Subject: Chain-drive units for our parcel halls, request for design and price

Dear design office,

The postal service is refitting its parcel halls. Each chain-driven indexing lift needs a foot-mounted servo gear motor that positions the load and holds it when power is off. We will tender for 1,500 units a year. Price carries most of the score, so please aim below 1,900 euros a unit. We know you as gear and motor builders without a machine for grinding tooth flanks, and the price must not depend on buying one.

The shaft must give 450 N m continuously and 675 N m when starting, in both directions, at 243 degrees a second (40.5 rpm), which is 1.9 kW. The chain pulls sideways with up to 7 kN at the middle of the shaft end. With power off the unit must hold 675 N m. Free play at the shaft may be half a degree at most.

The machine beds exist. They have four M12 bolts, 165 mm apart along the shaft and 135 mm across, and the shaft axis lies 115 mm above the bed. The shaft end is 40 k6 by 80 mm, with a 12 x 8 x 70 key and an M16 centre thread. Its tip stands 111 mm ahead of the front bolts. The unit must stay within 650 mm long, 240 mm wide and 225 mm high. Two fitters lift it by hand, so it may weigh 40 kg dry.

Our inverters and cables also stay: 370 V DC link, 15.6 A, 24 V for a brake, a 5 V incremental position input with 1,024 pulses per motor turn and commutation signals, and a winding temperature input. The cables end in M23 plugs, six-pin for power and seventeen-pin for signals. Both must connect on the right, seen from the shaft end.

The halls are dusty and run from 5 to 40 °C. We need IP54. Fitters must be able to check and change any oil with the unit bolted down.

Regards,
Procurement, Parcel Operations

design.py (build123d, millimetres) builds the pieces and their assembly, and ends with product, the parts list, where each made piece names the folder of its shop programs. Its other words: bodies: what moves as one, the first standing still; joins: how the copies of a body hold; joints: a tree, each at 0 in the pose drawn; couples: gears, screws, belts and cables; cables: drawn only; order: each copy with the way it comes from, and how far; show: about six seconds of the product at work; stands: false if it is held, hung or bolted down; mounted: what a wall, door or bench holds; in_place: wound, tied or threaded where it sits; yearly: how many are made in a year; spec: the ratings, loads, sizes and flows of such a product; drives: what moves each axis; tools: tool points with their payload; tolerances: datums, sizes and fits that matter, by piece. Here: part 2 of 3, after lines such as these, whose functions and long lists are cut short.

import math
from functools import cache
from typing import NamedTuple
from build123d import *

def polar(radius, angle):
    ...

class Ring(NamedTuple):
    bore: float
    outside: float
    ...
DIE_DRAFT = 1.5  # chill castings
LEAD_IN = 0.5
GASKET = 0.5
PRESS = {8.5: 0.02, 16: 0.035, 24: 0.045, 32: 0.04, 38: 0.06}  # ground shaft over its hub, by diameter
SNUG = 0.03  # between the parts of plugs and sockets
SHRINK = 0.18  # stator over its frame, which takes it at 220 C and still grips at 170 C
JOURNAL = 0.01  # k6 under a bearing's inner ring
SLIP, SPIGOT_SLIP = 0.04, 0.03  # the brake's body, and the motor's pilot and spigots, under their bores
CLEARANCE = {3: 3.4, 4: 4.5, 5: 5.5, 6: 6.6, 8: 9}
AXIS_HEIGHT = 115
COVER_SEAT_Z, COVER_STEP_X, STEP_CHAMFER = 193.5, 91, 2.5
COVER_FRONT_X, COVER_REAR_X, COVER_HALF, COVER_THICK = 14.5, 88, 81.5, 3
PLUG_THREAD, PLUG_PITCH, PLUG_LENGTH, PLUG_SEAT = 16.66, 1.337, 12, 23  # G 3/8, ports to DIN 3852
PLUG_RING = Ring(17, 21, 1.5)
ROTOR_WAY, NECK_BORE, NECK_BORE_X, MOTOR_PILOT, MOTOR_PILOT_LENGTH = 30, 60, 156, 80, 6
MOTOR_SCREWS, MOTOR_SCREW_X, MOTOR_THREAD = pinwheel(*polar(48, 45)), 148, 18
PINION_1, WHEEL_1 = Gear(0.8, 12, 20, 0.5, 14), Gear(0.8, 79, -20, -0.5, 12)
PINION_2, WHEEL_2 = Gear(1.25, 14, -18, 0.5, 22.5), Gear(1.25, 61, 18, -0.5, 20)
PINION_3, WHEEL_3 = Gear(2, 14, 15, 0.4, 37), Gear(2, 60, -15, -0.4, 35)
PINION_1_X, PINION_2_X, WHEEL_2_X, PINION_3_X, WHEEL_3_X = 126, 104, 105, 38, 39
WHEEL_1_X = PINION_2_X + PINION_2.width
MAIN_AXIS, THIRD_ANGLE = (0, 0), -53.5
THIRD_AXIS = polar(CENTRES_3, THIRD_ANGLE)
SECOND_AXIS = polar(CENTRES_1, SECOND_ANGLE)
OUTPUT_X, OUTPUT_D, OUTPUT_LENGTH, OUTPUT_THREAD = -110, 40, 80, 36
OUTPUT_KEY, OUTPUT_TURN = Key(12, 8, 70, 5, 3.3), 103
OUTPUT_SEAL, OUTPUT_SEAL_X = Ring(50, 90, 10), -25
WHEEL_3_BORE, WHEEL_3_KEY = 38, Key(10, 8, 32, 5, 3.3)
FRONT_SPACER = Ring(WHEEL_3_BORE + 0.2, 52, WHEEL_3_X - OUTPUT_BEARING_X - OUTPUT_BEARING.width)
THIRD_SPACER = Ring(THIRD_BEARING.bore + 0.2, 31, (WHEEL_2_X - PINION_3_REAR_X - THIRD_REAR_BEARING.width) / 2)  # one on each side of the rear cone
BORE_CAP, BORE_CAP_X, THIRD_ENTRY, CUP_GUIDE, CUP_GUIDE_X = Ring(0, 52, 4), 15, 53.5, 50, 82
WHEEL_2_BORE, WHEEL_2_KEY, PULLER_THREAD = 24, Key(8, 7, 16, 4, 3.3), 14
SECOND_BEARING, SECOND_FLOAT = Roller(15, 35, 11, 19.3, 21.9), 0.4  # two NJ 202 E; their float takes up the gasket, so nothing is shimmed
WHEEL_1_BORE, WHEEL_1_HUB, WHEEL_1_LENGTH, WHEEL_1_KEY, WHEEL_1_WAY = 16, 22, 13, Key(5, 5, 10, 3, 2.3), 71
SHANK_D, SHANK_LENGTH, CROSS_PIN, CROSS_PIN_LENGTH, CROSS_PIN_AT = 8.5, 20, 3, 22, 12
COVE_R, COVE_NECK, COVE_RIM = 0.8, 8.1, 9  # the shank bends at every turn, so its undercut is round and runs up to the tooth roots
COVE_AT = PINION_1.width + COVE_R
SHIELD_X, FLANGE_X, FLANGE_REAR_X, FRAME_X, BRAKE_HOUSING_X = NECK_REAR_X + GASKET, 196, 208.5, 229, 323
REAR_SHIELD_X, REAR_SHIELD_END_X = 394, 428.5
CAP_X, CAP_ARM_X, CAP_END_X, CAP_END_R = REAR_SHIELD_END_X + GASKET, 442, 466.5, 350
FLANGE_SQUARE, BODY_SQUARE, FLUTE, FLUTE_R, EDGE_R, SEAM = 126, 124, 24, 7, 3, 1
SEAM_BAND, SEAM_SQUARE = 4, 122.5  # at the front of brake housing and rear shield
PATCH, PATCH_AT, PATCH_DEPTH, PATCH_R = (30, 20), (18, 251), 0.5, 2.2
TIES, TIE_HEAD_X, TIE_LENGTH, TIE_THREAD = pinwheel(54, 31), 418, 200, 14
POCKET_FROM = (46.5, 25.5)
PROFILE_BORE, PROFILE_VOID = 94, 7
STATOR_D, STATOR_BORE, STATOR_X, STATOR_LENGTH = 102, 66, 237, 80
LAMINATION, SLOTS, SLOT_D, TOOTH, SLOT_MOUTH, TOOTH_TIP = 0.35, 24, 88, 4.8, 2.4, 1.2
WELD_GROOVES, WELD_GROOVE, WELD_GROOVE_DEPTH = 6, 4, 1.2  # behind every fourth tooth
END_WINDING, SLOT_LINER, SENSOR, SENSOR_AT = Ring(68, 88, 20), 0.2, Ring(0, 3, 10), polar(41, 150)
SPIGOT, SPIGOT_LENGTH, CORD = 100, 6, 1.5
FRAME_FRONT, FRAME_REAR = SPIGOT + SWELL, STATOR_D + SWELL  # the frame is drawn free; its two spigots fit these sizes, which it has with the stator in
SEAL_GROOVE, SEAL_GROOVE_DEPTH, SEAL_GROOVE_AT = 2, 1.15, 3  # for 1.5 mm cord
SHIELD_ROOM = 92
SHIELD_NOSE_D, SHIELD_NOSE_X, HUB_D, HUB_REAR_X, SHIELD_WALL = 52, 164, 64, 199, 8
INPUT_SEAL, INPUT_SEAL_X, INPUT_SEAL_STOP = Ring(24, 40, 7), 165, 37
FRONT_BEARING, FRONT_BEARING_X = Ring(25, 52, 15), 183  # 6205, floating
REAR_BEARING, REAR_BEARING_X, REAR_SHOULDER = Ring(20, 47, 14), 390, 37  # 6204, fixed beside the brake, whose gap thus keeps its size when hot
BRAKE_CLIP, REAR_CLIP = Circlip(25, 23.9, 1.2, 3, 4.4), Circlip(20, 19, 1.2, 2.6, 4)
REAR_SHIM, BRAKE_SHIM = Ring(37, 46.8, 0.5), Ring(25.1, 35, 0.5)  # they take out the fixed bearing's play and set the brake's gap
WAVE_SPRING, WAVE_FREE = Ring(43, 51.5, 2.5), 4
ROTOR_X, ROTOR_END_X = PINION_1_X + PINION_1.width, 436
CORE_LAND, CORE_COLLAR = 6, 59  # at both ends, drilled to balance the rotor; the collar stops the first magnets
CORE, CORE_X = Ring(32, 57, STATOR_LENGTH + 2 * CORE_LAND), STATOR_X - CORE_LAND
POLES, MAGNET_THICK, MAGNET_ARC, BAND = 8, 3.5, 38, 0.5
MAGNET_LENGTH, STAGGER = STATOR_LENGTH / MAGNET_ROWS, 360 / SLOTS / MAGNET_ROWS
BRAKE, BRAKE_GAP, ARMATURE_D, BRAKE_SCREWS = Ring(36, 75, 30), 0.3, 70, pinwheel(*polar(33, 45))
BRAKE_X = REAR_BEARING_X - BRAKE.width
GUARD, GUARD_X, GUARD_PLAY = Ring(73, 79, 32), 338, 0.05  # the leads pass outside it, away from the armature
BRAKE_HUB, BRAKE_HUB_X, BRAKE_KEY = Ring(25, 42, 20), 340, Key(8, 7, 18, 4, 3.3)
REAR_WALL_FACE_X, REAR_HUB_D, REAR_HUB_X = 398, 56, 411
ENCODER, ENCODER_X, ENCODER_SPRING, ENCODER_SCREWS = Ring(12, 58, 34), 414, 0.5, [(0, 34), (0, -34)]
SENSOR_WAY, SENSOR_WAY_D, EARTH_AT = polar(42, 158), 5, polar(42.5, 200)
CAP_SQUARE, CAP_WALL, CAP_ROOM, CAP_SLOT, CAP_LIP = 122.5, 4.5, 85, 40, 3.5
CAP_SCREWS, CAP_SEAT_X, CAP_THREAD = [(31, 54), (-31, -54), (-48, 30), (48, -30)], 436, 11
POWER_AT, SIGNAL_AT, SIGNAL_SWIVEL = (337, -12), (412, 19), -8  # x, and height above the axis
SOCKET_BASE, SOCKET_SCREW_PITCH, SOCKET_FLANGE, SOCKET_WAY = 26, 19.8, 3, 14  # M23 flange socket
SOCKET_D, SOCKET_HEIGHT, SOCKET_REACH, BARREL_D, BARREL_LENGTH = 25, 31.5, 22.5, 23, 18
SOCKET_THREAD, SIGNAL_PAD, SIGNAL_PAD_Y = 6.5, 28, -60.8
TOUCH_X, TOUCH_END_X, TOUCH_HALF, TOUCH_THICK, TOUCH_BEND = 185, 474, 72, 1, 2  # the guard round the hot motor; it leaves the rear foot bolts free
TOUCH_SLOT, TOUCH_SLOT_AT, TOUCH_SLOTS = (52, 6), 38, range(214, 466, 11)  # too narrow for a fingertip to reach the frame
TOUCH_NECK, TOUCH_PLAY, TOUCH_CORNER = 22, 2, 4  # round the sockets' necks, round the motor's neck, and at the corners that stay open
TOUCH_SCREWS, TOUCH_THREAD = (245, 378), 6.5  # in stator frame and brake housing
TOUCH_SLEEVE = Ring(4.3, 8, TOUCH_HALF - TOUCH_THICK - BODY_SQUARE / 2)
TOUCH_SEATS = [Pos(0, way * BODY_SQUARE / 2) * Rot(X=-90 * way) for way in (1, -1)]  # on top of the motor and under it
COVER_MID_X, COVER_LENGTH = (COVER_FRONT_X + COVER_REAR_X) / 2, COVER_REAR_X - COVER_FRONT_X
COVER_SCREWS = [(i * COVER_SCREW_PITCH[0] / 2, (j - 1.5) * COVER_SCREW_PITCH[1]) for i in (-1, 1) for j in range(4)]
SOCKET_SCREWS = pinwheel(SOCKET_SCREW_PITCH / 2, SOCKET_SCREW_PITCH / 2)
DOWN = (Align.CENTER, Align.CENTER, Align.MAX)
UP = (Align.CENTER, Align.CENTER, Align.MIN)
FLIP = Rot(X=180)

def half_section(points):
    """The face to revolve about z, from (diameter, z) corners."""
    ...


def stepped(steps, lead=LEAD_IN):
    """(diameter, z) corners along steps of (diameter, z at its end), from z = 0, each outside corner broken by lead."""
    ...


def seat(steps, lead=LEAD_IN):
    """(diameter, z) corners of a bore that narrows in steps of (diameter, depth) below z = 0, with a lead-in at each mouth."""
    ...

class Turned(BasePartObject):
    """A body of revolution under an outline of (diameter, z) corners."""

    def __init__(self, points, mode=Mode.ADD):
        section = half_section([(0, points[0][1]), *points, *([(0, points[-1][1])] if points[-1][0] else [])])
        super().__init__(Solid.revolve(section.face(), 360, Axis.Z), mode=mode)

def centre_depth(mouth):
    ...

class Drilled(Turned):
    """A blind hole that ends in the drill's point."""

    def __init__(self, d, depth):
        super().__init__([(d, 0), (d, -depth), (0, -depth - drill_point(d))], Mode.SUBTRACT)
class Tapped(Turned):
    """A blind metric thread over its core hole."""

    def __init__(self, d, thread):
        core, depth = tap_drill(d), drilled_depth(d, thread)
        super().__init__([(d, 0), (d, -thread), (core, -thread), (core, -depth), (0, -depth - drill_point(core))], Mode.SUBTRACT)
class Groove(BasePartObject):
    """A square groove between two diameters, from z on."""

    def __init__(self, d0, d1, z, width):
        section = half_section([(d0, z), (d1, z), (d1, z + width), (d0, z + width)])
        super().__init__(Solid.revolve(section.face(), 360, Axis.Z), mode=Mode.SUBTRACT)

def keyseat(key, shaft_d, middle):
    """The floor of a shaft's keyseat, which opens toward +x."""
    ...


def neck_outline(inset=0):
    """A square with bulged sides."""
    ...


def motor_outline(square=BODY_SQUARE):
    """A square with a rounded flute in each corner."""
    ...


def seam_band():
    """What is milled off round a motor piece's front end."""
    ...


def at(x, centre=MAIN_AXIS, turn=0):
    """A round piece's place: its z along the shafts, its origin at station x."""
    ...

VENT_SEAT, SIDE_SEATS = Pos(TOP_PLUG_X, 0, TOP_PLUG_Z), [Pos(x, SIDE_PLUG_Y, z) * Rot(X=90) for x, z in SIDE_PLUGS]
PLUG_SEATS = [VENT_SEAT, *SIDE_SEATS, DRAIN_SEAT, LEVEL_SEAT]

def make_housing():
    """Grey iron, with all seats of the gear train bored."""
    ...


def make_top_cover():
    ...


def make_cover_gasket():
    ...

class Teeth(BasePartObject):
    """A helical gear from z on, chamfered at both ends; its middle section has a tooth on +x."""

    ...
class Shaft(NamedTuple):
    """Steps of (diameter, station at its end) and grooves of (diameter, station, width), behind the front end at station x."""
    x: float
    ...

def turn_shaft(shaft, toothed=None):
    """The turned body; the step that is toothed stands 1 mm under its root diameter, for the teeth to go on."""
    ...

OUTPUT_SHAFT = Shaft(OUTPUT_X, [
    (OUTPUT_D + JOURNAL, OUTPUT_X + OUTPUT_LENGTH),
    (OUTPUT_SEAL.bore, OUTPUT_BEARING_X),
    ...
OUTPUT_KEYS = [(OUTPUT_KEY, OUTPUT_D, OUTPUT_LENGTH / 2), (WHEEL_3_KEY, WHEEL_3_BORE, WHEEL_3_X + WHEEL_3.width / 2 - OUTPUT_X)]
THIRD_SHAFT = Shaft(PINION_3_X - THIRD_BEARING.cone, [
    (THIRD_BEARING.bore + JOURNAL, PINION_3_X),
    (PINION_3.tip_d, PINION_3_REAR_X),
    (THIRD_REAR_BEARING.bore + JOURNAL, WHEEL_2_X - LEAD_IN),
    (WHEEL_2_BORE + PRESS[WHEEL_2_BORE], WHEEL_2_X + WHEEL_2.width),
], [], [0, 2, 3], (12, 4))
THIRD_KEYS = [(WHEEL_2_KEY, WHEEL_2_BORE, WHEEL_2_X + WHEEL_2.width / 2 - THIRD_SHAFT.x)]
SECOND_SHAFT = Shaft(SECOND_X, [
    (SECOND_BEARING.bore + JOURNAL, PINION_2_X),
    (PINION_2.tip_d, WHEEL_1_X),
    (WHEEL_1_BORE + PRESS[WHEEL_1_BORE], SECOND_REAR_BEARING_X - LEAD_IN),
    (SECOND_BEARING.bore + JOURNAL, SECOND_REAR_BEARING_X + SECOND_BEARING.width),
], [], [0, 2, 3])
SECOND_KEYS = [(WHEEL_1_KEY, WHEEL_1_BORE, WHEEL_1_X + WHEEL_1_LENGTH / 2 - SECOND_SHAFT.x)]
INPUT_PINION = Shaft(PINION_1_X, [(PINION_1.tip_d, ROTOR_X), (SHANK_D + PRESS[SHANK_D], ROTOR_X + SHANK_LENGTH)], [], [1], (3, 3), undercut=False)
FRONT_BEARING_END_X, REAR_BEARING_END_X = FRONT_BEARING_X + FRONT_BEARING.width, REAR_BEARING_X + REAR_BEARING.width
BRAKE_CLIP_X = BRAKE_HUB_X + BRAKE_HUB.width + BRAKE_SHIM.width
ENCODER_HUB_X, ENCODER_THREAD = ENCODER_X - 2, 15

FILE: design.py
ROTOR_SHAFT = Shaft(ROTOR_X, [
    (INPUT_SEAL.bore, FRONT_BEARING_X - 4),
    (FRONT_BEARING.bore + JOURNAL, FRONT_BEARING_END_X),
    (31, CORE_X - 5),
    (38, CORE_X),
    (CORE.bore + PRESS[CORE.bore], CORE_X + CORE.width),
    (30, BRAKE_HUB_X - BRAKE_SHIM.width),
    (BRAKE_HUB.bore + JOURNAL, REAR_BEARING_X),
    (REAR_BEARING.bore + JOURNAL, REAR_BEARING_END_X + 4),
    (18, ENCODER_HUB_X),
    (ENCODER.bore - 0.02, ROTOR_END_X),
], [(BRAKE_CLIP.groove, BRAKE_CLIP_X, BRAKE_CLIP.slot), (REAR_CLIP.groove, REAR_BEARING_END_X, REAR_CLIP.slot)], [0, 1, 4, 6, 7, 9], (9.5, 6.5))
ROTOR_KEYS = [(BRAKE_KEY, BRAKE_HUB.bore, BRAKE_HUB_X + BRAKE_HUB.width / 2 - ROTOR_X)]


def make_output_shaft():
    with BuildPart() as shaft:
        add(turn_shaft(OUTPUT_SHAFT))
        for key, d, middle in OUTPUT_KEYS:
            extrude(keyseat(key, d, middle), key.height, mode=Mode.SUBTRACT)
        with Locations(Rot(X=180)):
            Tapped(16, OUTPUT_THREAD)
    return shaft.part


def make_third_shaft():
    """The last stage's pinion, cut on its shaft; a puller in its front thread draws it out of the second wheel."""
    with BuildPart() as shaft:
        add(turn_shaft(THIRD_SHAFT, PINION_3))
        for key, d, middle in THIRD_KEYS:
            extrude(keyseat(key, d, middle), key.height, mode=Mode.SUBTRACT)
        Teeth(PINION_3, PINION_3_X - THIRD_SHAFT.x)
        with Locations(FLIP):
            Tapped(10, PULLER_THREAD)
    return shaft.part


def make_second_shaft():
    """The middle stage's pinion, cut on its shaft."""
    with BuildPart() as shaft:
        add(turn_shaft(SECOND_SHAFT, PINION_2))
        for key, d, middle in SECOND_KEYS:
            extrude(keyseat(key, d, middle), key.height, mode=Mode.SUBTRACT)
        Teeth(PINION_2, PINION_2_X - SECOND_SHAFT.x)
    return shaft.part


def make_input_pinion():
    """Its shank is pressed and pinned into the rotor."""
    with BuildPart() as pinion:
        add(turn_shaft(INPUT_PINION, PINION_1))
        with Locations((0, 0, COVE_AT)):
            Cylinder(COVE_RIM / 2, COVE_R, align=DOWN)
            Torus(COVE_NECK / 2 + COVE_R, COVE_R, mode=Mode.SUBTRACT)
        with Locations(Pos(Z=PINION_1.width + CROSS_PIN_AT) * Rot(Y=90)):
            Cylinder(CROSS_PIN / 2, 2 * SHANK_D, mode=Mode.SUBTRACT)
        Teeth(PINION_1)
        Turned([(INPUT_PINION.centres[0], 0), (0, centre_depth(INPUT_PINION.centres[0]))], Mode.SUBTRACT)
    return pinion.part


class KeyedBore(BasePartObject):
    """A bore from z0 to z1 with a lead-in at each end, and its keyway on +x."""

    def __init__(self, d, key, z0, z1):
        with BuildPart(mode=Mode.PRIVATE) as bore:
            Turned([(d + 2 * LEAD_IN, z0), (d, z0 + LEAD_IN), (d, z1 - LEAD_IN), (d + 2 * LEAD_IN, z1)])
            with Locations((0, 0, z0)):
                Box(d / 2 + key.hub_depth, key.width, z1 - z0, align=(Align.MIN, Align.CENTER, Align.MIN))
        super().__init__(bore.part, mode=Mode.SUBTRACT)


def make_output_wheel():
    with BuildPart() as wheel:
        Teeth(WHEEL_3)
        KeyedBore(WHEEL_3_BORE, WHEEL_3_KEY, 0, WHEEL_3.width)
    return wheel.part


def make_second_wheel():
    with BuildPart() as wheel:
        Teeth(WHEEL_2)
        KeyedBore(WHEEL_2_BORE, WHEEL_2_KEY, 0, WHEEL_2.width)
    return wheel.part


def make_first_wheel():
    """Its short hub is the shoulder of the rear bearing."""
    with BuildPart() as wheel:
        Teeth(WHEEL_1)
        Turned([(WHEEL_1_HUB, WHEEL_1.width), (WHEEL_1_HUB, WHEEL_1_LENGTH)])
        KeyedBore(WHEEL_1_BORE, WHEEL_1_KEY, 0, WHEEL_1_LENGTH)
    return wheel.part


def sleeve(steps, bore, lead=LEAD_IN):
    """A stepped bush with broken edges."""
    length = steps[-1][1]
    with BuildPart() as bush:
        Turned(stepped(steps, lead))
        Turned([(bore + 2 * lead, 0), (bore, lead), (bore, length - lead), (bore + 2 * lead, length)], Mode.SUBTRACT)
    return bush.part


FRONT_SPACER_STEPS = [(FRONT_SPACER.outside, FRONT_SPACER.width)]
THIRD_SPACER_STEPS = [(THIRD_SPACER.outside, THIRD_SPACER.width)]


def make_front_spacer():
    return sleeve(FRONT_SPACER_STEPS, FRONT_SPACER.bore)


def make_third_spacer():
    return sleeve(THIRD_SPACER_STEPS, THIRD_SPACER.bore)


# ================================================================ motor housing
def spigot(d, root, way):
    """Corners of a spigot that stands from z = root toward way."""
    tip = root + way * SPIGOT_LENGTH
    return [(d - SPIGOT_SLIP, root), (d - SPIGOT_SLIP, tip - way * LEAD_IN), (d - SPIGOT_SLIP - 2 * LEAD_IN, tip)]


def seal_groove(d, root, way):
    """(outside, floor, z, width) of the O-ring's groove in that spigot."""
    return d, d - 2 * SEAL_GROOVE_DEPTH, root + way * SEAL_GROOVE_AT - SEAL_GROOVE / 2, SEAL_GROOVE


SHIELD_LENGTH, FRAME_LENGTH = FRAME_X - SHIELD_X, BRAKE_HOUSING_X - FRAME_X
BRAKE_HOUSING_LENGTH, REAR_SHIELD_LENGTH = REAR_SHIELD_X - BRAKE_HOUSING_X, REAR_SHIELD_END_X - REAR_SHIELD_X
SHIELD_NOSE = stepped([(SHIELD_NOSE_D, SHIELD_X - MOTOR_PILOT_LENGTH - SHIELD_NOSE_X), (MOTOR_PILOT - SPIGOT_SLIP, SHIELD_X - SHIELD_NOSE_X + 1)])[:-2]
FRONT_BEARING_SEATS = [(FRONT_BEARING.outside, HUB_REAR_X - FRONT_BEARING_X + WAVE_SPRING.width), (INPUT_SEAL_STOP, HUB_REAR_X - INPUT_SEAL_X - INPUT_SEAL.width)]
INPUT_SEAL_SEAT = [(INPUT_SEAL.outside, INPUT_SEAL_X + INPUT_SEAL.width - SHIELD_NOSE_X)]


def front_shield_body(stock=0):
    """Neck, flange and body as cast, parted behind the flange; z = 0 is the joint with the adapter."""
    parting = FLANGE_REAR_X - SHIELD_X
    with BuildPart(mode=Mode.PRIVATE) as front:
        extrude(motor_outline(FLANGE_SQUARE), FLANGE_REAR_X - FLANGE_X, taper=DIE_DRAFT)
        fillet(front.faces().sort_by(Axis.Z)[-1].edges(), 1)
        extrude(neck_outline(-0.3), parting + stock, taper=DIE_DRAFT)
    with BuildPart() as body:
        extrude(Plane.XY.offset(parting) * motor_outline(), FRAME_X - FLANGE_REAR_X + stock, taper=DIE_DRAFT)
        with Locations(Pos(Z=parting) * Rot(X=180)):
            add(front.part)
    return body.part


def front_shield_room(stock=0):
    """The hollow for the end winding, round the bearing's hub."""
    mouth, ledge, hub = SHIELD_LENGTH + SPIGOT_LENGTH + 2, FLANGE_REAR_X - SHIELD_X, HUB_REAR_X - SHIELD_X + stock
    with BuildPart(mode=Mode.PRIVATE) as room:
        Turned([(SHIELD_ROOM, mouth), (SHIELD_ROOM - 2, ledge), (SHIELD_ROOM - 10, ledge), (SHIELD_ROOM - 11.5, SHIELD_WALL), (HUB_D + 1, SHIELD_WALL), (HUB_D, hub)])
        fillet([e for e in room.edges().filter_by(GeomType.CIRCLE) if e.center().Z < mouth - 1 and e.radius > HUB_D / 2 + 0.1], 1.5)
    return room.part


def make_front_shield():
    """Carries the rotor's floating bearing and its oil seal."""
    with BuildPart() as shield:
        add(front_shield_body())
        with Locations((0, 0, SHIELD_NOSE_X - SHIELD_X)):
            Turned([*SHIELD_NOSE, (MOTOR_PILOT - SPIGOT_SLIP, SHIELD_X - SHIELD_NOSE_X)])
        Turned(spigot(FRAME_FRONT, SHIELD_LENGTH, 1))
        Groove(*seal_groove(FRAME_FRONT, SHIELD_LENGTH, 1))
        add(front_shield_room(), mode=Mode.SUBTRACT)
        with Locations((0, 0, HUB_REAR_X - SHIELD_X)):
            Turned(seat(FRONT_BEARING_SEATS), Mode.SUBTRACT)
        with Locations(Pos(Z=SHIELD_NOSE_X - SHIELD_X) * Rot(X=180)):
            Turned(seat(INPUT_SEAL_SEAT), Mode.SUBTRACT)
        with Locations([Pos(*at) * Rot(X=180) for at in MOTOR_SCREWS]):
            Tapped(8, MOTOR_THREAD)
        with Locations([(*at, SHIELD_LENGTH) for at in TIES]):
            Tapped(5, TIE_THREAD)
    return shield.part


PROFILE_VOIDS = TIES + [(v, u) for u, v in TIES]


def motor_profile():
    """The extruded section of stator frame and brake housing; the tie screws pass through four of its voids."""
    with BuildSketch(mode=Mode.PRIVATE) as profile:
        add(motor_outline())
        Circle(PROFILE_BORE / 2, mode=Mode.SUBTRACT)
        with Locations(PROFILE_VOIDS):
            Circle(PROFILE_VOID / 2, mode=Mode.SUBTRACT)
    return profile.sketch


FRAME_SEATS = [(STATOR_D, BRAKE_HOUSING_X - STATOR_X), (SPIGOT, FRAME_LENGTH)]


def make_stator_frame():
    with BuildPart() as frame:
        extrude(motor_profile(), FRAME_LENGTH)
        chamfer([e for end in frame.faces().filter_by(Plane.XY) for e in end.outer_wire().edges()], SEAM)
        with Locations((0, 0, FRAME_LENGTH)):
            Turned(seat(FRAME_SEATS), Mode.SUBTRACT)
        with Locations(Rot(X=180)):
            Turned(seat([(SPIGOT, 1)]), Mode.SUBTRACT)
        with BuildSketch(Plane(origin=(PATCH_AT[0], BODY_SQUARE / 2, PATCH_AT[1] - FRAME_X), x_dir=(0, 0, 1), z_dir=(0, 1, 0))):
            RectangleRounded(*PATCH, PATCH_R)  # field for a second rating plate
        extrude(amount=-PATCH_DEPTH, mode=Mode.SUBTRACT)
        with Locations([Pos(Z=TOUCH_SCREWS[0] - FRAME_X) * place for place in TOUCH_SEATS]):
            Tapped(4, TOUCH_THREAD)
    return frame.part


def socket_face(y, height, z):
    """A socket's seat on a motor piece's -x side, which is the product's -y."""
    return Plane(origin=(y, height, z), x_dir=(0, 0, 1), z_dir=(-1, 0, 0))


def make_brake_housing():
    """Holds the rear end winding, the brake and the power socket."""
    with BuildPart() as housing:
        extrude(motor_profile(), BRAKE_HOUSING_LENGTH)
        chamfer(housing.faces().sort_by(Axis.Z)[-1].outer_wire().edges(), SEAM)
        extrude(seam_band(), SEAM_BAND, mode=Mode.SUBTRACT)
        with Locations((0, 0, LEAD_IN)):  # the spigot stops short of the stator
            Turned([(FRAME_REAR - SPIGOT_SLIP, -LEAD_IN), *spigot(FRAME_REAR, 0, -1)[1:]])
        with Locations((0, 0, -SPIGOT_LENGTH)):
            Cylinder(PROFILE_BORE / 2, SPIGOT_LENGTH, align=UP, mode=Mode.SUBTRACT)
        Groove(*seal_groove(FRAME_REAR, LEAD_IN, -1))
        with Locations([Pos(Z=TOUCH_SCREWS[1] - BRAKE_HOUSING_X) * place for place in TOUCH_SEATS]):
            Tapped(4, TOUCH_THREAD)
        with Locations((0, 0, BRAKE_HOUSING_LENGTH)):
            Turned(seat([(SPIGOT, SPIGOT_LENGTH + LEAD_IN)]), Mode.SUBTRACT)
        with Locations(socket_face(-BODY_SQUARE / 2, POWER_AT[1], POWER_AT[0] - BRAKE_HOUSING_X)):
            Cylinder(SOCKET_WAY / 2, SOCKET_WAY_DEPTH, align=DOWN, mode=Mode.SUBTRACT)
            with Locations(SOCKET_SCREWS):
                Tapped(3, SOCKET_THREAD)
    return housing.part


SOCKET_WAY_DEPTH, POCKET_R = 25, 4.5
# seats inside the rear shield
REAR_SEATS = [(BRAKE.outside, BRAKE_X + BRAKE.width - REAR_SHIELD_X + SPIGOT_LENGTH), (REAR_BEARING.outside, REAR_BEARING_END_X + REAR_SHIM.width - REAR_SHIELD_X + SPIGOT_LENGTH),
              (REAR_SHOULDER, REAR_HUB_X - REAR_SHIELD_X + SPIGOT_LENGTH)]
CAP_SEAT = [(PROFILE_BORE, CAP_LIP + 1)]
BRAKE_SCREW_X, M4_SEAT, ENCODER_EAR, SMALL_THREAD = REAR_WALL_FACE_X - 0.5, 8, 9, 7


def rear_shield_body(stock=0):
    """As cast, parted on its front; z = 0 is the joint with the brake housing."""
    with BuildPart() as body:
        extrude(Plane.XY.offset(-stock) * motor_outline(BODY_SQUARE + 0.5), REAR_SHIELD_LENGTH + 2 * stock, taper=DIE_DRAFT)
    return body.part


def rear_shield_room(stock=0):
    """The encoder's hollow, round the bearing's hub with its two ears."""
    floor = REAR_WALL_FACE_X - REAR_SHIELD_X
    with BuildPart(mode=Mode.PRIVATE) as room:
        Turned([(SHIELD_ROOM - 2, floor), (SHIELD_ROOM, REAR_SHIELD_LENGTH + 2)])
        with BuildSketch(Plane.XY.offset(floor)) as hub:
            Circle(REAR_HUB_D / 2)
            SlotCenterToCenter(2 * ENCODER_SCREWS[0][1], ENCODER_EAR, rotation=90)
            fillet([v for v in hub.vertices() if abs(math.hypot(v.X, v.Y) - REAR_HUB_D / 2) < 0.01 and abs(v.Y) > 1], 3)
        extrude(amount=REAR_HUB_X - REAR_WALL_FACE_X + stock, taper=DIE_DRAFT, mode=Mode.SUBTRACT)
        fillet(room.faces().sort_by(Axis.Z)[0].edges(), 1.5)
    return room.part


def corner_notch(u, v):
    """An open pocket for a screw's head in the corner that lies toward (u, v)."""
    start = POCKET_FROM if abs(u) > abs(v) else POCKET_FROM[::-1]
    with BuildSketch(mode=Mode.PRIVATE) as notch:
        with Locations((math.copysign(start[0] + FLUTE / 2, u), math.copysign(start[1] + FLUTE / 2, v))):
            RectangleRounded(FLUTE, FLUTE, POCKET_R)
    return notch.sketch


def make_rear_shield():
    """Carries brake, fixed bearing, encoder and signal socket; the brake's magnet body is the bearing's cover."""
    with BuildPart() as shield:
        add(rear_shield_body())
        extrude(seam_band(), SEAM_BAND, mode=Mode.SUBTRACT)
        Turned(spigot(SPIGOT, 0, -1))
        Groove(*seal_groove(SPIGOT, 0, -1))
        add(rear_shield_room(), mode=Mode.SUBTRACT)
        with Locations(Pos(Z=-SPIGOT_LENGTH) * Rot(X=180)):
            Turned(seat(REAR_SEATS), Mode.SUBTRACT)
        with Locations((0, 0, REAR_SHIELD_LENGTH)):
            Turned(seat(CAP_SEAT), Mode.SUBTRACT)
            with Locations(TIES):
                Cylinder(CLEARANCE[5] / 2, REAR_SHIELD_LENGTH, align=DOWN, mode=Mode.SUBTRACT)
            with Locations(CAP_SCREWS):
                Tapped(4, CAP_THREAD)
        for at in TIES:
            extrude(Plane.XY.offset(TIE_HEAD_X - REAR_SHIELD_X) * corner_notch(*at), REAR_SHIELD_END_X - TIE_HEAD_X, mode=Mode.SUBTRACT)
        with Locations((0, 0, BRAKE_SCREW_X - REAR_SHIELD_X)):
            with Locations(BRAKE_SCREWS):
                Cylinder(M4_SEAT / 2, 3, align=UP, mode=Mode.SUBTRACT)
                Cylinder(CLEARANCE[4] / 2, 2 * SPIGOT_LENGTH, align=DOWN, mode=Mode.SUBTRACT)
            with Locations(SENSOR_WAY):
                Cylinder(SENSOR_WAY_D / 2, 4 * SPIGOT_LENGTH, mode=Mode.SUBTRACT)
        with Locations([(*at, REAR_HUB_X - REAR_SHIELD_X) for at in ENCODER_SCREWS]):
            Tapped(3, SMALL_THREAD)
        with Locations(Pos(*EARTH_AT, -SPIGOT_LENGTH) * Rot(X=180)):
            Cylinder(2, REAR_WALL_FACE_X - REAR_SHIELD_X + SPIGOT_LENGTH + 2, align=DOWN, mode=Mode.SUBTRACT)
        pad = socket_face(SIGNAL_PAD_Y, SIGNAL_AT[1], SIGNAL_AT[0] - REAR_SHIELD_X)
        with BuildSketch(pad):
            RectangleRounded(SIGNAL_PAD, SIGNAL_PAD, POCKET_R)
        extrude(amount=2, mode=Mode.SUBTRACT)
        with Locations(pad):
            Cylinder(SOCKET_WAY / 2, SOCKET_WAY_DEPTH, align=DOWN, mode=Mode.SUBTRACT)
            with Locations(SOCKET_SCREWS):
                Tapped(3, SOCKET_THREAD)
    return shield.part


def cap_opening():
    with BuildSketch(mode=Mode.PRIVATE) as opening:
        Circle(CAP_ROOM / 2)
        Rectangle(CAP_SQUARE - 2 * CAP_WALL - 1, CAP_SLOT)
        fillet([v for v in opening.vertices() if abs(v.Y) > 1], POCKET_R)
    return opening.sketch


def cap_end(inset=0):
    """All that lies inside the cap's arched end."""
    with BuildPart(mode=Mode.PRIVATE) as inside:
        with Locations(Pos(Z=CAP_END_X - CAP_X - CAP_END_R) * Rot(X=90) * Rot(Z=-90)):
            Cylinder(CAP_END_R - inset, BODY_SQUARE + 2)
    return inside.part


def rear_cap_body(stock=0):
    """As cast, parted on its rim; z = 0 is that face as machined."""
    rim = Plane.XY.offset(-stock)
    with BuildPart() as body:
        with BuildSketch(rim):
            RectangleRounded(CAP_SQUARE, CAP_SQUARE - 2 * FLUTE, EDGE_R)
        extrude(amount=CAP_END_X - CAP_X + 2 * stock + 1, taper=DIE_DRAFT)
        add(cap_end(), mode=Mode.INTERSECT)
        fillet(body.faces().sort_by(Axis.Z)[-1].edges(), 1.5)
        extrude(rim * motor_outline(CAP_SQUARE), CAP_ARM_X - CAP_X + stock, taper=DIE_DRAFT)
    return body.part


def rear_cap_room():
    """Walls of an even thickness round the encoder and its plug."""
    start, depth = -CAP_LIP - 2, CAP_END_X - CAP_X + CAP_LIP + 2
    with BuildPart(mode=Mode.PRIVATE) as room:
        extrude(Plane.XY.offset(start) * cap_opening(), depth, taper=DIE_DRAFT)
        add(cap_end(CAP_WALL), mode=Mode.INTERSECT)
        arm = CAP_SQUARE / 2 - FLUTE - CAP_WALL
        with BuildSketch(Plane.YZ) as beside:
            Polygon((arm, CAP_ARM_X - CAP_X - CAP_WALL), (CAP_ROOM, CAP_ARM_X - CAP_X - CAP_WALL), (CAP_ROOM, depth), (arm - 1, depth), align=None)
            fillet(beside.vertices().sort_by_distance((0, 0, 0))[0], 2)
            mirror(about=Plane.YZ)
        extrude(amount=CAP_SQUARE, both=True, mode=Mode.SUBTRACT)
    return room.part


CAP_PILOT = [(PROFILE_BORE - 0.1, 0), (PROFILE_BORE - 0.1, LEAD_IN - CAP_LIP), (PROFILE_BORE - 0.1 - 2 * LEAD_IN, -CAP_LIP)]


def make_rear_cap():
    with BuildPart() as cap:
        add(rear_cap_body())
        Turned(CAP_PILOT)
        add(rear_cap_room(), mode=Mode.SUBTRACT)
        for at in CAP_SCREWS[:2]:
            extrude(Plane.XY.offset(CAP_SEAT_X - CAP_X) * corner_notch(*at), CAP_ARM_X - CAP_SEAT_X, mode=Mode.SUBTRACT)
        with Locations((0, 0, CAP_SEAT_X - CAP_X)):
            with Locations(CAP_SCREWS):
                Cylinder(CLEARANCE[4] / 2, CAP_SEAT_X - CAP_X, align=DOWN, mode=Mode.SUBTRACT)
            with Locations(CAP_SCREWS[2:]):
                Cylinder(M4_SEAT / 2, CAP_END_X - CAP_SEAT_X, align=UP, mode=Mode.SUBTRACT)
    return cap.part


def cap_gasket_opening():
    with BuildSketch(mode=Mode.PRIVATE) as opening:
        Circle(PROFILE_BORE / 2 + LEAD_IN)
    return opening.sketch


def make_cap_gasket():
    with BuildPart() as gasket:
        with BuildSketch():
            add(motor_outline(CAP_SQUARE))
            add(cap_gasket_opening(), mode=Mode.SUBTRACT)
            with Locations(CAP_SCREWS):
                Circle(CLEARANCE[4] / 2, mode=Mode.SUBTRACT)
        extrude(amount=GASKET)
    return gasket.part


# ================================================================ stator and rotor
FIRST_SLOT = 180 / SLOTS  # the weld grooves lie behind teeth


def slot_corners(inset=0):
    """One slot on +x, between teeth with parallel flanks."""
    half = math.radians(180 / SLOTS)
    near, far = STATOR_BORE / 2 + TOOTH_TIP + inset, SLOT_D / 2 - inset
    wide = [x * math.tan(half) - (TOOTH / 2 + inset) / math.cos(half) for x in (near, far)]
    return [(near, -wide[0]), (far, -wide[1]), (far, wide[1]), (near, wide[0])]


def weld_groove_corners():
    """One groove on +x, in which the bead stays under the pack's outside."""
    floor, beyond = STATOR_D / 2 - WELD_GROOVE_DEPTH, STATOR_D / 2 + 0.5
    return [(floor, WELD_GROOVE / 2), (floor, -WELD_GROOVE / 2), (beyond, -WELD_GROOVE / 2 - 1), (beyond, WELD_GROOVE / 2 + 1)]


def make_lamination():
    with BuildPart() as lamination:
        with BuildSketch():
            Circle((STATOR_D + SHRINK) / 2)
            Circle(STATOR_BORE / 2, mode=Mode.SUBTRACT)
            with PolarLocations(0, SLOTS, FIRST_SLOT):
                Polygon(*slot_corners(), align=None, mode=Mode.SUBTRACT)
            with PolarLocations(STATOR_BORE / 2, SLOTS, FIRST_SLOT):
                Rectangle(3 * TOOTH_TIP, SLOT_MOUTH, mode=Mode.SUBTRACT)
            with PolarLocations(0, WELD_GROOVES):
                Polygon(*weld_groove_corners(), align=None, mode=Mode.SUBTRACT)
        extrude(amount=LAMINATION)
    return lamination.part


def make_winding():
    """Three phases in star for eight poles, in slot liners, with both end windings."""
    clear, reach = 2, END_WINDING.width
    with BuildPart() as winding:
        for z in (-reach, STATOR_LENGTH + clear):
            with BuildSketch(Plane.XZ):
                with Locations((END_WINDING.bore / 2, z)):
                    RectangleRounded((END_WINDING.outside - END_WINDING.bore) / 2, reach - clear, 3, align=Align.MIN)
            revolve(axis=Axis.Z)
        with BuildSketch(Plane.XY.offset(-reach / 2)):
            with PolarLocations(0, SLOTS, FIRST_SLOT):
                Polygon(*slot_corners(SLOT_LINER), align=None)
        extrude(amount=STATOR_LENGTH + reach)
        with Locations((*SENSOR_AT, STATOR_LENGTH + reach)):
            Cylinder(SENSOR.outside / 2 + 0.05, SENSOR.width, align=DOWN, mode=Mode.SUBTRACT)
    return winding.part


def make_rotor_shaft():
    with BuildPart() as shaft:
        add(turn_shaft(ROTOR_SHAFT))
        for key, d, middle in ROTOR_KEYS:
            extrude(keyseat(key, d, middle), key.height, mode=Mode.SUBTRACT)
        with Locations(Rot(X=180)):
            Drilled(SHANK_D, SHANK_LENGTH + 3)
        with Locations(Pos(Z=CROSS_PIN_AT) * Rot(Y=90)):
            Cylinder(CROSS_PIN / 2, 2 * INPUT_SEAL.bore, mode=Mode.SUBTRACT)
        with Locations((0, 0, ROTOR_SHAFT.length)):
            Tapped(5, ENCODER_THREAD)
    return shaft.part


CORE_STEPS = [(CORE_COLLAR, CORE_LAND), (CORE.outside, CORE.width)]


def make_rotor_core():
    """The magnets' back iron."""
    return sleeve(CORE_STEPS, CORE.bore)


GUARD_SEAT = [(BRAKE.outside + GUARD_PLAY, GUARD_X + GUARD.width - BRAKE_X)]


def make_lead_guard():
    """A tube round the armature, bonded over the magnet body up to its shoulder."""
    with BuildPart() as guard:
        add(sleeve([(GUARD.outside, GUARD.width)], GUARD.bore))
        with Locations((0, 0, GUARD.width)):
            Turned(seat(GUARD_SEAT), Mode.SUBTRACT)
    return guard.part


# ================================================================ bought parts
def ring(bore, outside, width, z=0):
    with BuildPart() as part:
        with Locations((0, 0, z)):
            Cylinder(outside / 2, width, align=UP)
            if bore:
                Cylinder(bore / 2, width, align=UP, mode=Mode.SUBTRACT)
    return part.part


def make_magnet():
    with BuildPart() as magnet:
        with BuildSketch(Plane.XZ.rotated((0, 0, -MAGNET_ARC / 2))):
            with Locations((CORE.outside / 2, 0)):
                Rectangle(MAGNET_THICK, MAGNET_LENGTH, align=Align.MIN)
        revolve(axis=Axis.Z, revolution_arc=MAGNET_ARC)
    return magnet.part


def make_band():
    return ring(CORE.outside + 2 * MAGNET_THICK, CORE.outside + 2 * (MAGNET_THICK + BAND), STATOR_LENGTH)


def race_d(bearing):
    return bearing.bore + 0.32 * (bearing.outside - bearing.bore)


RACEWAY = 1.5  # deep, over the middle half of the inner ring


def ring_bore(bearing, corner):
    """The corners of an inner ring's bore, broken at both ends."""
    mouths = [(bearing.bore + 2 * corner, z) for z in (0, bearing.width)] if corner else []
    return [*mouths[:1], (bearing.bore, corner), (bearing.bore, bearing.width - corner), *mouths[1:]]


def make_inner_ring(bearing, corner=0):
    with BuildPart() as inner:
        Cylinder(race_d(bearing) / 2, bearing.width, align=UP)
        Turned(ring_bore(bearing, corner), Mode.SUBTRACT)
        Groove(race_d(bearing) - 2 * RACEWAY, bearing.outside, bearing.width / 4, bearing.width / 2)
    return inner.part


def make_outer_ring(bearing):
    """With the balls and their cage, which stand back from its faces and run in the inner ring's raceway."""
    with BuildPart() as outer:
        Turned(stepped([(bearing.outside, bearing.width)], 0.3))
        shield, gap = bearing.outside - 0.25 * (bearing.outside - bearing.bore), race_d(bearing) + 0.2
        Turned([(shield, 0), (shield, 0.3), (gap, 0.3), (gap, bearing.width - 0.3), (shield, bearing.width - 0.3), (shield, bearing.width)], Mode.SUBTRACT)
        add(ring(gap - 2 * RACEWAY, shield, bearing.width / 2 - 0.1, bearing.width / 4 + 0.05))
    return outer.part


RIB = 2  # wide, beside cylindrical rollers


def make_roller_inner_ring(bearing, corner=0):
    with BuildPart() as inner:
        Turned([(bearing.race - 1, 0), (bearing.race, 1.5), (bearing.race, bearing.width)])
        Turned([(bearing.rib, bearing.width - RIB), (bearing.rib, bearing.width)])
        Turned(ring_bore(bearing, corner), Mode.SUBTRACT)
    return inner.part


def make_roller_outer_ring(bearing):
    """With the rollers and their cage between its two ribs."""
    ribs, gap = bearing.outside - 0.35 * (bearing.outside - bearing.bore), bearing.race + 0.05
    with BuildPart() as outer:
        Turned(stepped([(bearing.outside, bearing.width)], 0.3))
        Turned([(ribs, 0), (ribs, RIB), (gap, RIB), (gap, bearing.width - RIB - 0.05), (ribs, bearing.width - RIB - 0.05), (ribs, bearing.width)], Mode.SUBTRACT)
    return outer.part


def make_cone(bearing):
    """With its rollers; the large end lies at the top."""
    (back, front), (small, large), start = bearing.race, bearing.ribs, bearing.width - bearing.cone
    rollers = [(back + (front - back) * z / bearing.cup - 0.3, z) for z in (start + 1, bearing.cup)]
    with BuildPart() as cone:
        Turned([(small, start), (small, start + 1), *rollers, (large, bearing.cup + 1), (large, bearing.width)])
        Cylinder(bearing.bore / 2, bearing.width, align=UP, mode=Mode.SUBTRACT)
    return cone.part


def make_cup(bearing):
    with BuildPart() as cup:
        Turned(stepped([(bearing.outside, bearing.cup)], 0.3))
        Turned([(bearing.race[0], 0), (bearing.race[1], bearing.cup)], Mode.SUBTRACT)
    return cup.part


def make_shaft_seal(size):
    """DIN 3760 A, open toward +z; its lip is drawn into the shaft."""
    d, outside, width = size
    with BuildPart() as seal:
        revolve(half_section([(d + 1.5, 0), (outside - 1, 0), (outside + 0.1, 0.6), (outside + 0.1, width), (outside - 4, width), (outside - 4, 2), (d + 5, 2),
                              (d + 5, width - 1), (d + 1.5, width - 1), (d - 0.4, width - 2.2), (d + 1.5, 2.5)]), Axis.Z)
    return seal.part


def make_bore_cap():
    """A steel cup in a thin coat of rubber, with the oversize of DIN 3760; open toward +z."""
    outside = BORE_CAP.outside + 0.3
    with BuildPart() as cap:
        Turned([(outside, 0), (outside, BORE_CAP.width - 0.6), (BORE_CAP.outside - 1, BORE_CAP.width)])
        with Locations((0, 0, 1.5)):
            Cylinder(BORE_CAP.outside / 2 - 2, BORE_CAP.width, align=UP, mode=Mode.SUBTRACT)
    return cap.part


def make_circlip(clip):
    """DIN 471 on a shaft, DIN 472 in a bore; its gap lies on -x."""
    way = 1 if clip.groove < clip.seat else -1
    held, free = clip.groove / 2, clip.groove / 2 + way * clip.back
    eye = held + way * clip.lug / 2
    spread = math.degrees((clip.lug / 2 + 1) / eye)
    with BuildPart() as part:
        with BuildSketch():
            Circle(max(held, free))
            Circle(min(held, free), mode=Mode.SUBTRACT)
            with Locations(polar(eye, 180 - spread), polar(eye, 180 + spread)):
                Circle(clip.lug / 2 - 0.1)
                Circle(clip.lug / 5, mode=Mode.SUBTRACT)
            Rectangle(clip.seat, 2.5, align=(Align.MAX, Align.CENTER), mode=Mode.SUBTRACT)
        extrude(amount=clip.thick)
    return part.part


def make_key(key):
    """DIN 6885 A, lying as in a keyseat that opens toward +x."""
    with BuildPart() as part:
        with BuildSketch(Plane.YZ):
            SlotOverall(key.length, key.width, rotation=90)
        extrude(amount=key.height)
    return part.part

SOCKET_HEAD = {3: (5.5, 2.5), 4: (7, 3), 5: (8.5, 4), 8: (13, 6)}


def shank(d, length):
    tip = min(0.6, 0.12 * d)
    return [(d - 2 * tip, -length), (d, tip - length), (d, 0)]


def make_cap_screw(d, length):
    head, key = SOCKET_HEAD[d]
    with BuildPart() as screw:
        Turned([*shank(d, length), (head, 0), (head, 0.9 * d), (head - 0.17 * d, d)])
        with BuildSketch(Plane.XY.offset(d)):
            RegularPolygon(key / 2, 6, major_radius=False)
        extrude(amount=-0.55 * d, mode=Mode.SUBTRACT)
    return screw.part


def make_hexagon_screw():
    """ISO 4017 M6 x 12."""
    with BuildPart() as screw:
        with BuildSketch():
            RegularPolygon(5, 6, major_radius=False)
        extrude(amount=4)
        Turned([(10, 0), (12, 0.6), (12, 3.2), (9.6, 4)], Mode.INTERSECT)
        Turned(shank(6, 12))
    return screw.part


def make_dowel(d, length):
    with BuildPart() as dowel:
        Turned(stepped([(d, length)], d / 10))
    return dowel.part


def make_spring_pin():
    """ISO 8752, as it sits in its hole."""
    with BuildPart() as pin:
        Turned(stepped([(CROSS_PIN + SNUG, CROSS_PIN_LENGTH)], 0.3))
        Cylinder(0.3 * CROSS_PIN, CROSS_PIN_LENGTH, align=UP, mode=Mode.SUBTRACT)
        Box(CROSS_PIN, 0.3, CROSS_PIN_LENGTH, align=(Align.MIN, Align.CENTER, Align.MIN), mode=Mode.SUBTRACT)
    return pin.part


def make_oil_plug():
    """DIN 908 G 3/8."""
    with BuildPart() as plug:
        Turned([*shank(PLUG_THREAD, PLUG_LENGTH), (22, 0), (22, 2.4), (20.8, 3)])
        with BuildSketch(Plane.XY.offset(3)):
            RegularPolygon(4, 6, major_radius=False)
        extrude(amount=-5, mode=Mode.SUBTRACT)
    return plug.part


def make_vent_plug():
    """The same outside, with a relief valve under its socket; the valve stays undrawn."""
    with BuildPart() as plug:
        add(make_oil_plug())
        Cylinder(1, PLUG_LENGTH, align=DOWN, mode=Mode.SUBTRACT)
    return plug.part


def make_o_ring(bore):
    with BuildPart() as seal:
        Torus((bore + CORD) / 2, CORD / 2)
    return seal.part


def make_wave_spring():
    """Drawn as the room that it fills; free, it is WAVE_FREE high."""
    return ring(*WAVE_SPRING)


def make_brake_body():
    """Yoke with coil and magnets; its poles face -z."""
    with BuildPart() as brake:
        Turned(stepped([(BRAKE.outside - SLIP, BRAKE.width)]))
        Cylinder(BRAKE.bore / 2, BRAKE.width, align=UP, mode=Mode.SUBTRACT)
        Groove(BRAKE.bore + 14, BRAKE.outside - 14, 0, 1)
        with Locations([(*at, BRAKE.width) for at in BRAKE_SCREWS]):
            Cylinder(2, CAP_THREAD, align=DOWN, mode=Mode.SUBTRACT)
    return brake.part


def make_brake_hub():
    """Hub, flat spring and armature ring."""
    face = BRAKE_X - BRAKE_GAP - BRAKE_HUB_X
    with BuildPart() as hub:
        Turned([(BRAKE_HUB.outside, 0), (BRAKE_HUB.outside, face - 9), (ARMATURE_D - 8, face - 9), (ARMATURE_D - 8, face - 5), (ARMATURE_D, face - 5),
                (ARMATURE_D, face), (BRAKE.bore - 2, face), (BRAKE.bore - 2, BRAKE_HUB.width)])
        KeyedBore(BRAKE_HUB.bore, BRAKE_KEY, 0, BRAKE_HUB.width)
    return hub.part


ENCODER_HUB, PLUG_SIZE, PLUG_AT, PLUG_DEPTH = Ring(ENCODER.bore, 19.6, 28), (14, 6, 12), (-8, 19), 4


def plug_outline(play=0):
    """A keyed plug's section."""
    with BuildSketch(mode=Mode.PRIVATE) as outline:
        Rectangle(PLUG_SIZE[0] + 2 * play, PLUG_SIZE[1] + 2 * play)
        Rectangle(3 + 2 * play, PLUG_SIZE[1] / 2 + 1 + play, align=(Align.CENTER, Align.MIN))
    return outline.sketch


def make_encoder_body():
    """With its torque spring and its socket; z = 0 lies on the shield's ears."""
    stand = ENCODER_X - REAR_HUB_X
    with BuildPart() as encoder:
        with BuildSketch():
            SlotCenterToCenter(2 * ENCODER_SCREWS[0][1], ENCODER_EAR - 1, rotation=90)
            Rectangle(ENCODER_EAR, 2 * REAR_BEARING.bore + 6, mode=Mode.SUBTRACT)
            with Locations(ENCODER_SCREWS):
                Circle(CLEARANCE[3] / 2, mode=Mode.SUBTRACT)
        extrude(amount=ENCODER_SPRING)
        with GridLocations(0, 2 * REAR_BEARING.bore + 7, 1, 2):
            Box(ENCODER_EAR - 1, 1, stand, align=UP)
        with Locations((0, 0, stand)):
            Turned(stepped([(ENCODER.outside, ENCODER.width)], 1))
            Cylinder(ENCODER_HUB.outside / 2 + 0.1, ENCODER.width, align=UP, mode=Mode.SUBTRACT)
        extrude(Pos(*PLUG_AT, stand + ENCODER.width) * plug_outline(), -PLUG_DEPTH, mode=Mode.SUBTRACT)
    return encoder.part


def make_encoder_hub():
    with BuildPart() as hub:
        Cylinder(ENCODER_HUB.outside / 2, ENCODER_HUB.width, align=UP)
        Cylinder(ENCODER.bore / 2, ROTOR_END_X - ENCODER_HUB_X + LEAD_IN, align=UP, mode=Mode.SUBTRACT)
        Cylinder(CLEARANCE[5] / 2, ENCODER_HUB.width, align=UP, mode=Mode.SUBTRACT)
    return hub.part


def make_encoder_plug():
    with BuildPart() as plug:
        extrude(plug_outline(SNUG / 2), PLUG_SIZE[2])
    return plug.part


LUG_THICK = 0.8


def make_earth_lug():
    """An angled ring terminal; its barrel stands beside the screw's head."""
    with BuildPart() as lug:
        with BuildSketch():
            with Locations((0, 3.5)):
                SlotCenterToCenter(7, 7.5, rotation=90)
            Circle(CLEARANCE[4] / 2, mode=Mode.SUBTRACT)
        extrude(amount=LUG_THICK)
        with Locations((0, 7)):
            Cylinder(2.25, 8, align=UP)
    return lug.part


SOCKET_NECK, SOCKET_NECK_TOP, SOCKET_SWIVEL, SOCKET_SEAL = 20, 15, Ring(SOCKET_WAY, 18, 4), 16


def make_socket_base():
    """The flange on which the elbow swivels."""
    with BuildPart() as base:
        with BuildSketch():
            RectangleRounded(SOCKET_BASE, SOCKET_BASE, 3)
        extrude(amount=SOCKET_FLANGE)
        with BuildSketch(Plane.XY.offset(SOCKET_FLANGE)):
            RectangleRounded(SOCKET_BASE, SOCKET_BASE, 3)
        extrude(amount=5, taper=28)
        with Locations((0, 0, SOCKET_FLANGE)), Locations(SOCKET_SCREWS):
            Cylinder(3.3, 6, align=UP, mode=Mode.SUBTRACT)
            Cylinder(CLEARANCE[3] / 2, SOCKET_FLANGE, align=DOWN, mode=Mode.SUBTRACT)
        Turned(stepped([(SOCKET_NECK, SOCKET_NECK_TOP), (SOCKET_SWIVEL.outside + SNUG, SOCKET_NECK_TOP + SOCKET_SWIVEL.width)]))
        Cylinder(SOCKET_WAY / 2, SOCKET_HEIGHT, align=UP, mode=Mode.SUBTRACT)
        Groove(SOCKET_SEAL, SOCKET_SEAL + 2 * SEAL_GROOVE, 0, SEAL_GROOVE_DEPTH)
    return base.part


def mitred_tube(d, foot, reach):
    """An upright and a level leg toward +x, mitred where they meet."""
    mitre = Plane(origin=(0, 0, SOCKET_HEIGHT), z_dir=(1, 0, 1))
    with BuildPart(mode=Mode.PRIVATE) as level:
        with Locations(Pos(reach, 0, SOCKET_HEIGHT) * Rot(Y=90)):
            Cylinder(d / 2, reach + d, align=DOWN, rotation=(0, 0, 90))
        split(bisect_by=mitre)
    with BuildPart(mode=Mode.PRIVATE) as tube:
        with Locations((0, 0, foot)):
            Cylinder(d / 2, SOCKET_HEIGHT + d, align=UP, rotation=(0, 0, 90))
        split(bisect_by=mitre, keep=Keep.BOTTOM)
        add(level.part)
    return tube.part


LID_SEAM, LID_SEAM_AT, LID_SCREW_AT, LATCH, LATCH_AT = 0.5, 4, -6.5, (7, 6), 11


def make_socket_elbow():
    with BuildPart() as elbow:
        add(mitred_tube(SOCKET_D - 1, SOCKET_NECK_TOP, SOCKET_REACH))
        with BuildSketch(Plane.XZ) as spine:  # the flat back of the lid
            with Locations((-SOCKET_D / 2, SOCKET_NECK_TOP)):
                Rectangle(SOCKET_REACH + SOCKET_D / 2, SOCKET_HEIGHT + SOCKET_D / 2 - SOCKET_NECK_TOP, align=Align.MIN)
            with Locations((0, SOCKET_HEIGHT)):
                Rectangle(SOCKET_D, SOCKET_D, align=(Align.MIN, Align.MAX), mode=Mode.SUBTRACT)
            fillet(spine.vertices().group_by(Axis.X)[0].sort_by(Axis.Y)[-1], 3)
        extrude(amount=4.5, both=True)
        with Locations([Pos(SOCKET_REACH - 1, 0, SOCKET_HEIGHT) * Rot(X=angle) * Pos(Z=SOCKET_D / 2 - 1) for angle in (-65, -45, 45, 65)]):  # grip ribs
            Box(SOCKET_REACH + 1, 1.6, 2.2, align=(Align.MAX, Align.CENTER, Align.CENTER))
        with BuildPart(mode=Mode.SUBTRACT):  # the lid's seam, and the windows of its two latches
            with Locations(Pos(LID_SEAM_AT, 0, SOCKET_HEIGHT) * Rot(Y=45)):
                Box(2 * SOCKET_D, 2 * SOCKET_D, LID_SEAM)
            with Locations((SOCKET_REACH - LATCH_AT, 0, SOCKET_HEIGHT)):
                Box(LATCH[0], 2 * SOCKET_D, LATCH[1])
            add(mitred_tube(SOCKET_D - 1 - 2 * LID_SEAM, SOCKET_NECK_TOP, SOCKET_REACH), mode=Mode.SUBTRACT)
        with Locations((LID_SCREW_AT, 0, SOCKET_HEIGHT + SOCKET_D / 2)):  # the lid's sunk screw head
            Groove(4, 4.8, -1, 1)
            Cylinder(1, 1.5, align=DOWN, mode=Mode.SUBTRACT)
        add(mitred_tube(SOCKET_SWIVEL.outside, SOCKET_NECK_TOP, SOCKET_REACH), mode=Mode.SUBTRACT)
    return elbow.part


INSERT = Ring(0, 19, 10)


def make_socket_barrel():
    """The M23 x 1 coupling end."""
    with BuildPart() as barrel:
        Turned(stepped([(BARREL_D + 0.6, 2), (BARREL_D - 1.5, 3.5), (BARREL_D + 0.6, 5), (BARREL_D, BARREL_LENGTH)], 0.3))
        with Locations((0, 0, 6)), PolarLocations(BARREL_D / 2, 3, 30):  # flats in the thread, for a quick-locking plug
            Box(1.2, 8, BARREL_LENGTH, align=UP, mode=Mode.SUBTRACT)
        Cylinder(INSERT.outside / 2, BARREL_LENGTH, align=UP, mode=Mode.SUBTRACT)
        with Locations((INSERT.outside / 2, 0, 0)):  # keys insert and plug
            Box(2, 2, BARREL_LENGTH - 2, align=UP)
    return barrel.part


POWER_PINS, SIGNAL_PINS = [polar(5.5, 60 * k) for k in range(6)], [polar(6.5, 360 / 11 * (k + 0.5)) for k in range(11)] + [polar(3.2, 60 * k) for k in range(6)]


def make_insert(pins, d):
    with BuildPart() as insert:
        Cylinder((INSERT.outside + SNUG) / 2, INSERT.width, align=UP)
        with Locations((INSERT.outside / 2, 0, 0)):
            Box(2, 2, INSERT.width, align=UP, mode=Mode.SUBTRACT)
        with Locations([(*at, INSERT.width) for at in pins]):
            Cylinder(d / 2, 7, align=UP)
    return insert.part


def make_dust_cap():
    with BuildPart() as cap:
        Turned(stepped([(SOCKET_D + 0.5, BARREL_LENGTH - 2.5), (SOCKET_D + 3, BARREL_LENGTH + 1.5)]))
        with Locations((0, 0, BARREL_LENGTH - 2.5)), PolarLocations(SOCKET_D / 2 + 3.5, 12):
            Cylinder(2.7, 4, align=UP, mode=Mode.SUBTRACT)
        Turned([(BARREL_D + 0.7, 0), (BARREL_D + 0.7, 5.5), (BARREL_D - SNUG, 6), (BARREL_D - SNUG, BARREL_LENGTH)], Mode.SUBTRACT)
    return cap.part


def make_touch_guard(way):
    """Half a box of folded sheet round the motor, the upper for 1 and the lower for -1; z = 0 is its front."""
    length, sockets = TOUCH_END_X - TOUCH_X, (POWER_AT, SIGNAL_AT)
    seam = (POWER_AT[1] + SIGNAL_AT[1]) / 2
    beside_necks = [x for x in TOUCH_SLOTS if all(abs(x - neck) > 18 for neck, _ in sockets)]
    with BuildPart() as guard:
        for inset, mode in ((0, Mode.ADD), (TOUCH_THICK, Mode.SUBTRACT)):
            with BuildPart(mode=mode) as block:
                with BuildSketch(Plane.XY.offset(inset)):
                    RectangleRounded(2 * (TOUCH_HALF - inset), 2 * (TOUCH_HALF - inset), TOUCH_BEND + 1 - inset)
                extrude(amount=length - 2 * inset)
                fillet(block.faces().filter_by(Axis.Z).edges(), TOUCH_BEND - inset)
        with Locations([(side * TOUCH_HALF, 0, z) for side in (-1, 1) for z in (0, length)]):  # the corners between the flaps
            Box(2 * TOUCH_CORNER, 2 * TOUCH_HALF + 2, 2 * TOUCH_CORNER, mode=Mode.SUBTRACT)
        extrude(neck_outline(-TOUCH_PLAY), 3 * TOUCH_THICK, mode=Mode.SUBTRACT)
        for plane, rows in ((Plane.XZ, TOUCH_SLOTS), (Plane.YZ, beside_necks)):
            with BuildSketch(plane):
                with Locations([(side * TOUCH_SLOT_AT, x - TOUCH_X) for x in rows for side in (-1, 1)]):
                    SlotOverall(*TOUCH_SLOT)
            extrude(amount=TOUCH_HALF + 1, both=True, mode=Mode.SUBTRACT)
        with BuildSketch(Plane.XZ):
            with Locations([(0, x - TOUCH_X) for x in TOUCH_SCREWS]):
                Circle(CLEARANCE[4] / 2)
        extrude(amount=TOUCH_HALF + 1, both=True, mode=Mode.SUBTRACT)
        with BuildSketch(Plane.YZ):  # each socket's neck slips in from the seam
            for x, height in sockets:
                with Locations((height, x - TOUCH_X)):
                    Circle(TOUCH_NECK / 2)
                with Locations(((height + seam) / 2, x - TOUCH_X)):
                    Rectangle(abs(height - seam), TOUCH_NECK)
        extrude(amount=-TOUCH_HALF - 1, mode=Mode.SUBTRACT)
        split(bisect_by=Plane(origin=(0, seam + way / 2, 0), z_dir=(0, way, 0)))
    return guard.part


# ================================================================ places
def meshing(wheel, wheel_x, wheel_axis, wheel_turn, pinion, pinion_x, pinion_axis):
    """The angle at which a pinion's teeth fall into the gaps of its wheel."""
    line = math.degrees(math.atan2(pinion_axis[1] - wheel_axis[1], pinion_axis[0] - wheel_axis[0]))
    lag = pinion.twist * (wheel_x + wheel.width / 2 - pinion_x - pinion.width / 2)
    return (line + 180 - lag + ((line - wheel_turn) * wheel.teeth - 180) / pinion.teeth) % (360 / pinion.teeth)


THIRD_TURN = meshing(WHEEL_3, WHEEL_3_X, MAIN_AXIS, OUTPUT_TURN, PINION_3, PINION_3_X, THIRD_AXIS)
SECOND_TURN = meshing(WHEEL_2, WHEEL_2_X, THIRD_AXIS, THIRD_TURN, PINION_2, PINION_2_X, SECOND_AXIS)
ROTOR_TURN = meshing(WHEEL_1, WHEEL_1_X, SECOND_AXIS, SECOND_TURN, PINION_1, PINION_1_X, MAIN_AXIS)


def on_output(x):
    return at(x, MAIN_AXIS, OUTPUT_TURN)


def on_third(x):
    return at(x, THIRD_AXIS, THIRD_TURN)


def on_second(x):
    return at(x, SECOND_AXIS, SECOND_TURN)


def on_rotor(x):
    return at(x, MAIN_AXIS, ROTOR_TURN)


def in_keyseat(key, d, middle):
    return Pos(d / 2 - key.shaft_depth, 0, middle)


POWER_BASE = Plane(origin=(POWER_AT[0], -BODY_SQUARE / 2, AXIS_HEIGHT + POWER_AT[1]), x_dir=(-1, 0, 0), z_dir=(0, -1, 0)).location
SIGNAL_BASE = Plane(origin=(SIGNAL_AT[0], SIGNAL_PAD_Y, AXIS_HEIGHT + SIGNAL_AT[1]), x_dir=(1, 0, 0), z_dir=(0, -1, 0)).location
ELBOWS = [POWER_BASE, SIGNAL_BASE * Rot(Z=SIGNAL_SWIVEL)]
MOUTHS = [elbow * Pos(SOCKET_REACH, 0, SOCKET_HEIGHT) * Rot(Y=90) for elbow in ELBOWS]
EARTH_PLACE = at(REAR_SHIELD_X - SPIGOT_LENGTH, EARTH_AT, math.degrees(math.atan2(*EARTH_AT[::-1])) - 5) * FLIP
LAMINATIONS = math.floor(STATOR_LENGTH / LAMINATION)

if __name__ == "__main__":
    lamination, magnet, brake_shim, third_spacer = make_lamination(), make_magnet(), ring(*BRAKE_SHIM), make_third_spacer()
    second_inner, second_outer = make_roller_inner_ring(SECOND_BEARING), make_roller_outer_ring(SECOND_BEARING)
    cover_screw, oil_plug, plug_ring = make_hexagon_screw(), make_oil_plug(), ring(*PLUG_RING)
    plate_screw, motor_screw, tie_screw = make_cap_screw(8, 20), make_cap_screw(8, 50), make_cap_screw(5, TIE_LENGTH)
    m4_screw, m3_screw, shield_seal, socket_seal = make_cap_screw(4, 16), make_cap_screw(3, 8), make_o_ring(SPIGOT - 2 * CORD), make_o_ring(SOCKET_SEAL)
    socket_base, socket_elbow, socket_barrel = make_socket_base(), make_socket_elbow(), make_socket_barrel()
    touch_sleeve = ring(*TOUCH_SLEEVE)
    assembly = Compound(children=[
        Location() * make_housing(),  # Housing-1
        Pos(COVER_MID_X, 0, COVER_SEAT_Z) * make_cover_gasket(),  # Cover gasket-1
        Pos(COVER_MID_X, 0, COVER_SEAT_Z + GASKET) * make_top_cover(),  # Top cover-1
        *[Pos(COVER_MID_X + x, y, COVER_SEAT_Z + GASKET + COVER_THICK) * cover_screw for x, y in COVER_SCREWS],  # Cover screw
        *[place * plug_ring for place in PLUG_SEATS],  # Plug sealing ring
        VENT_SEAT * Pos(Z=PLUG_RING.width) * make_vent_plug(),  # Vent plug-1
        *[place * Pos(Z=PLUG_RING.width) * oil_plug for place in PLUG_SEATS[1:]],  # Oil plug
        on_output(OUTPUT_X) * make_output_shaft(),  # Output shaft-1
        on_output(OUTPUT_X) * in_keyseat(*OUTPUT_KEYS[0]) * make_key(OUTPUT_KEY),  # Output key-1
        on_output(OUTPUT_X) * in_keyseat(*OUTPUT_KEYS[1]) * make_key(WHEEL_3_KEY),  # Output wheel key-1
        at(OUTPUT_SEAL_X) * make_shaft_seal(OUTPUT_SEAL),  # Output seal-1
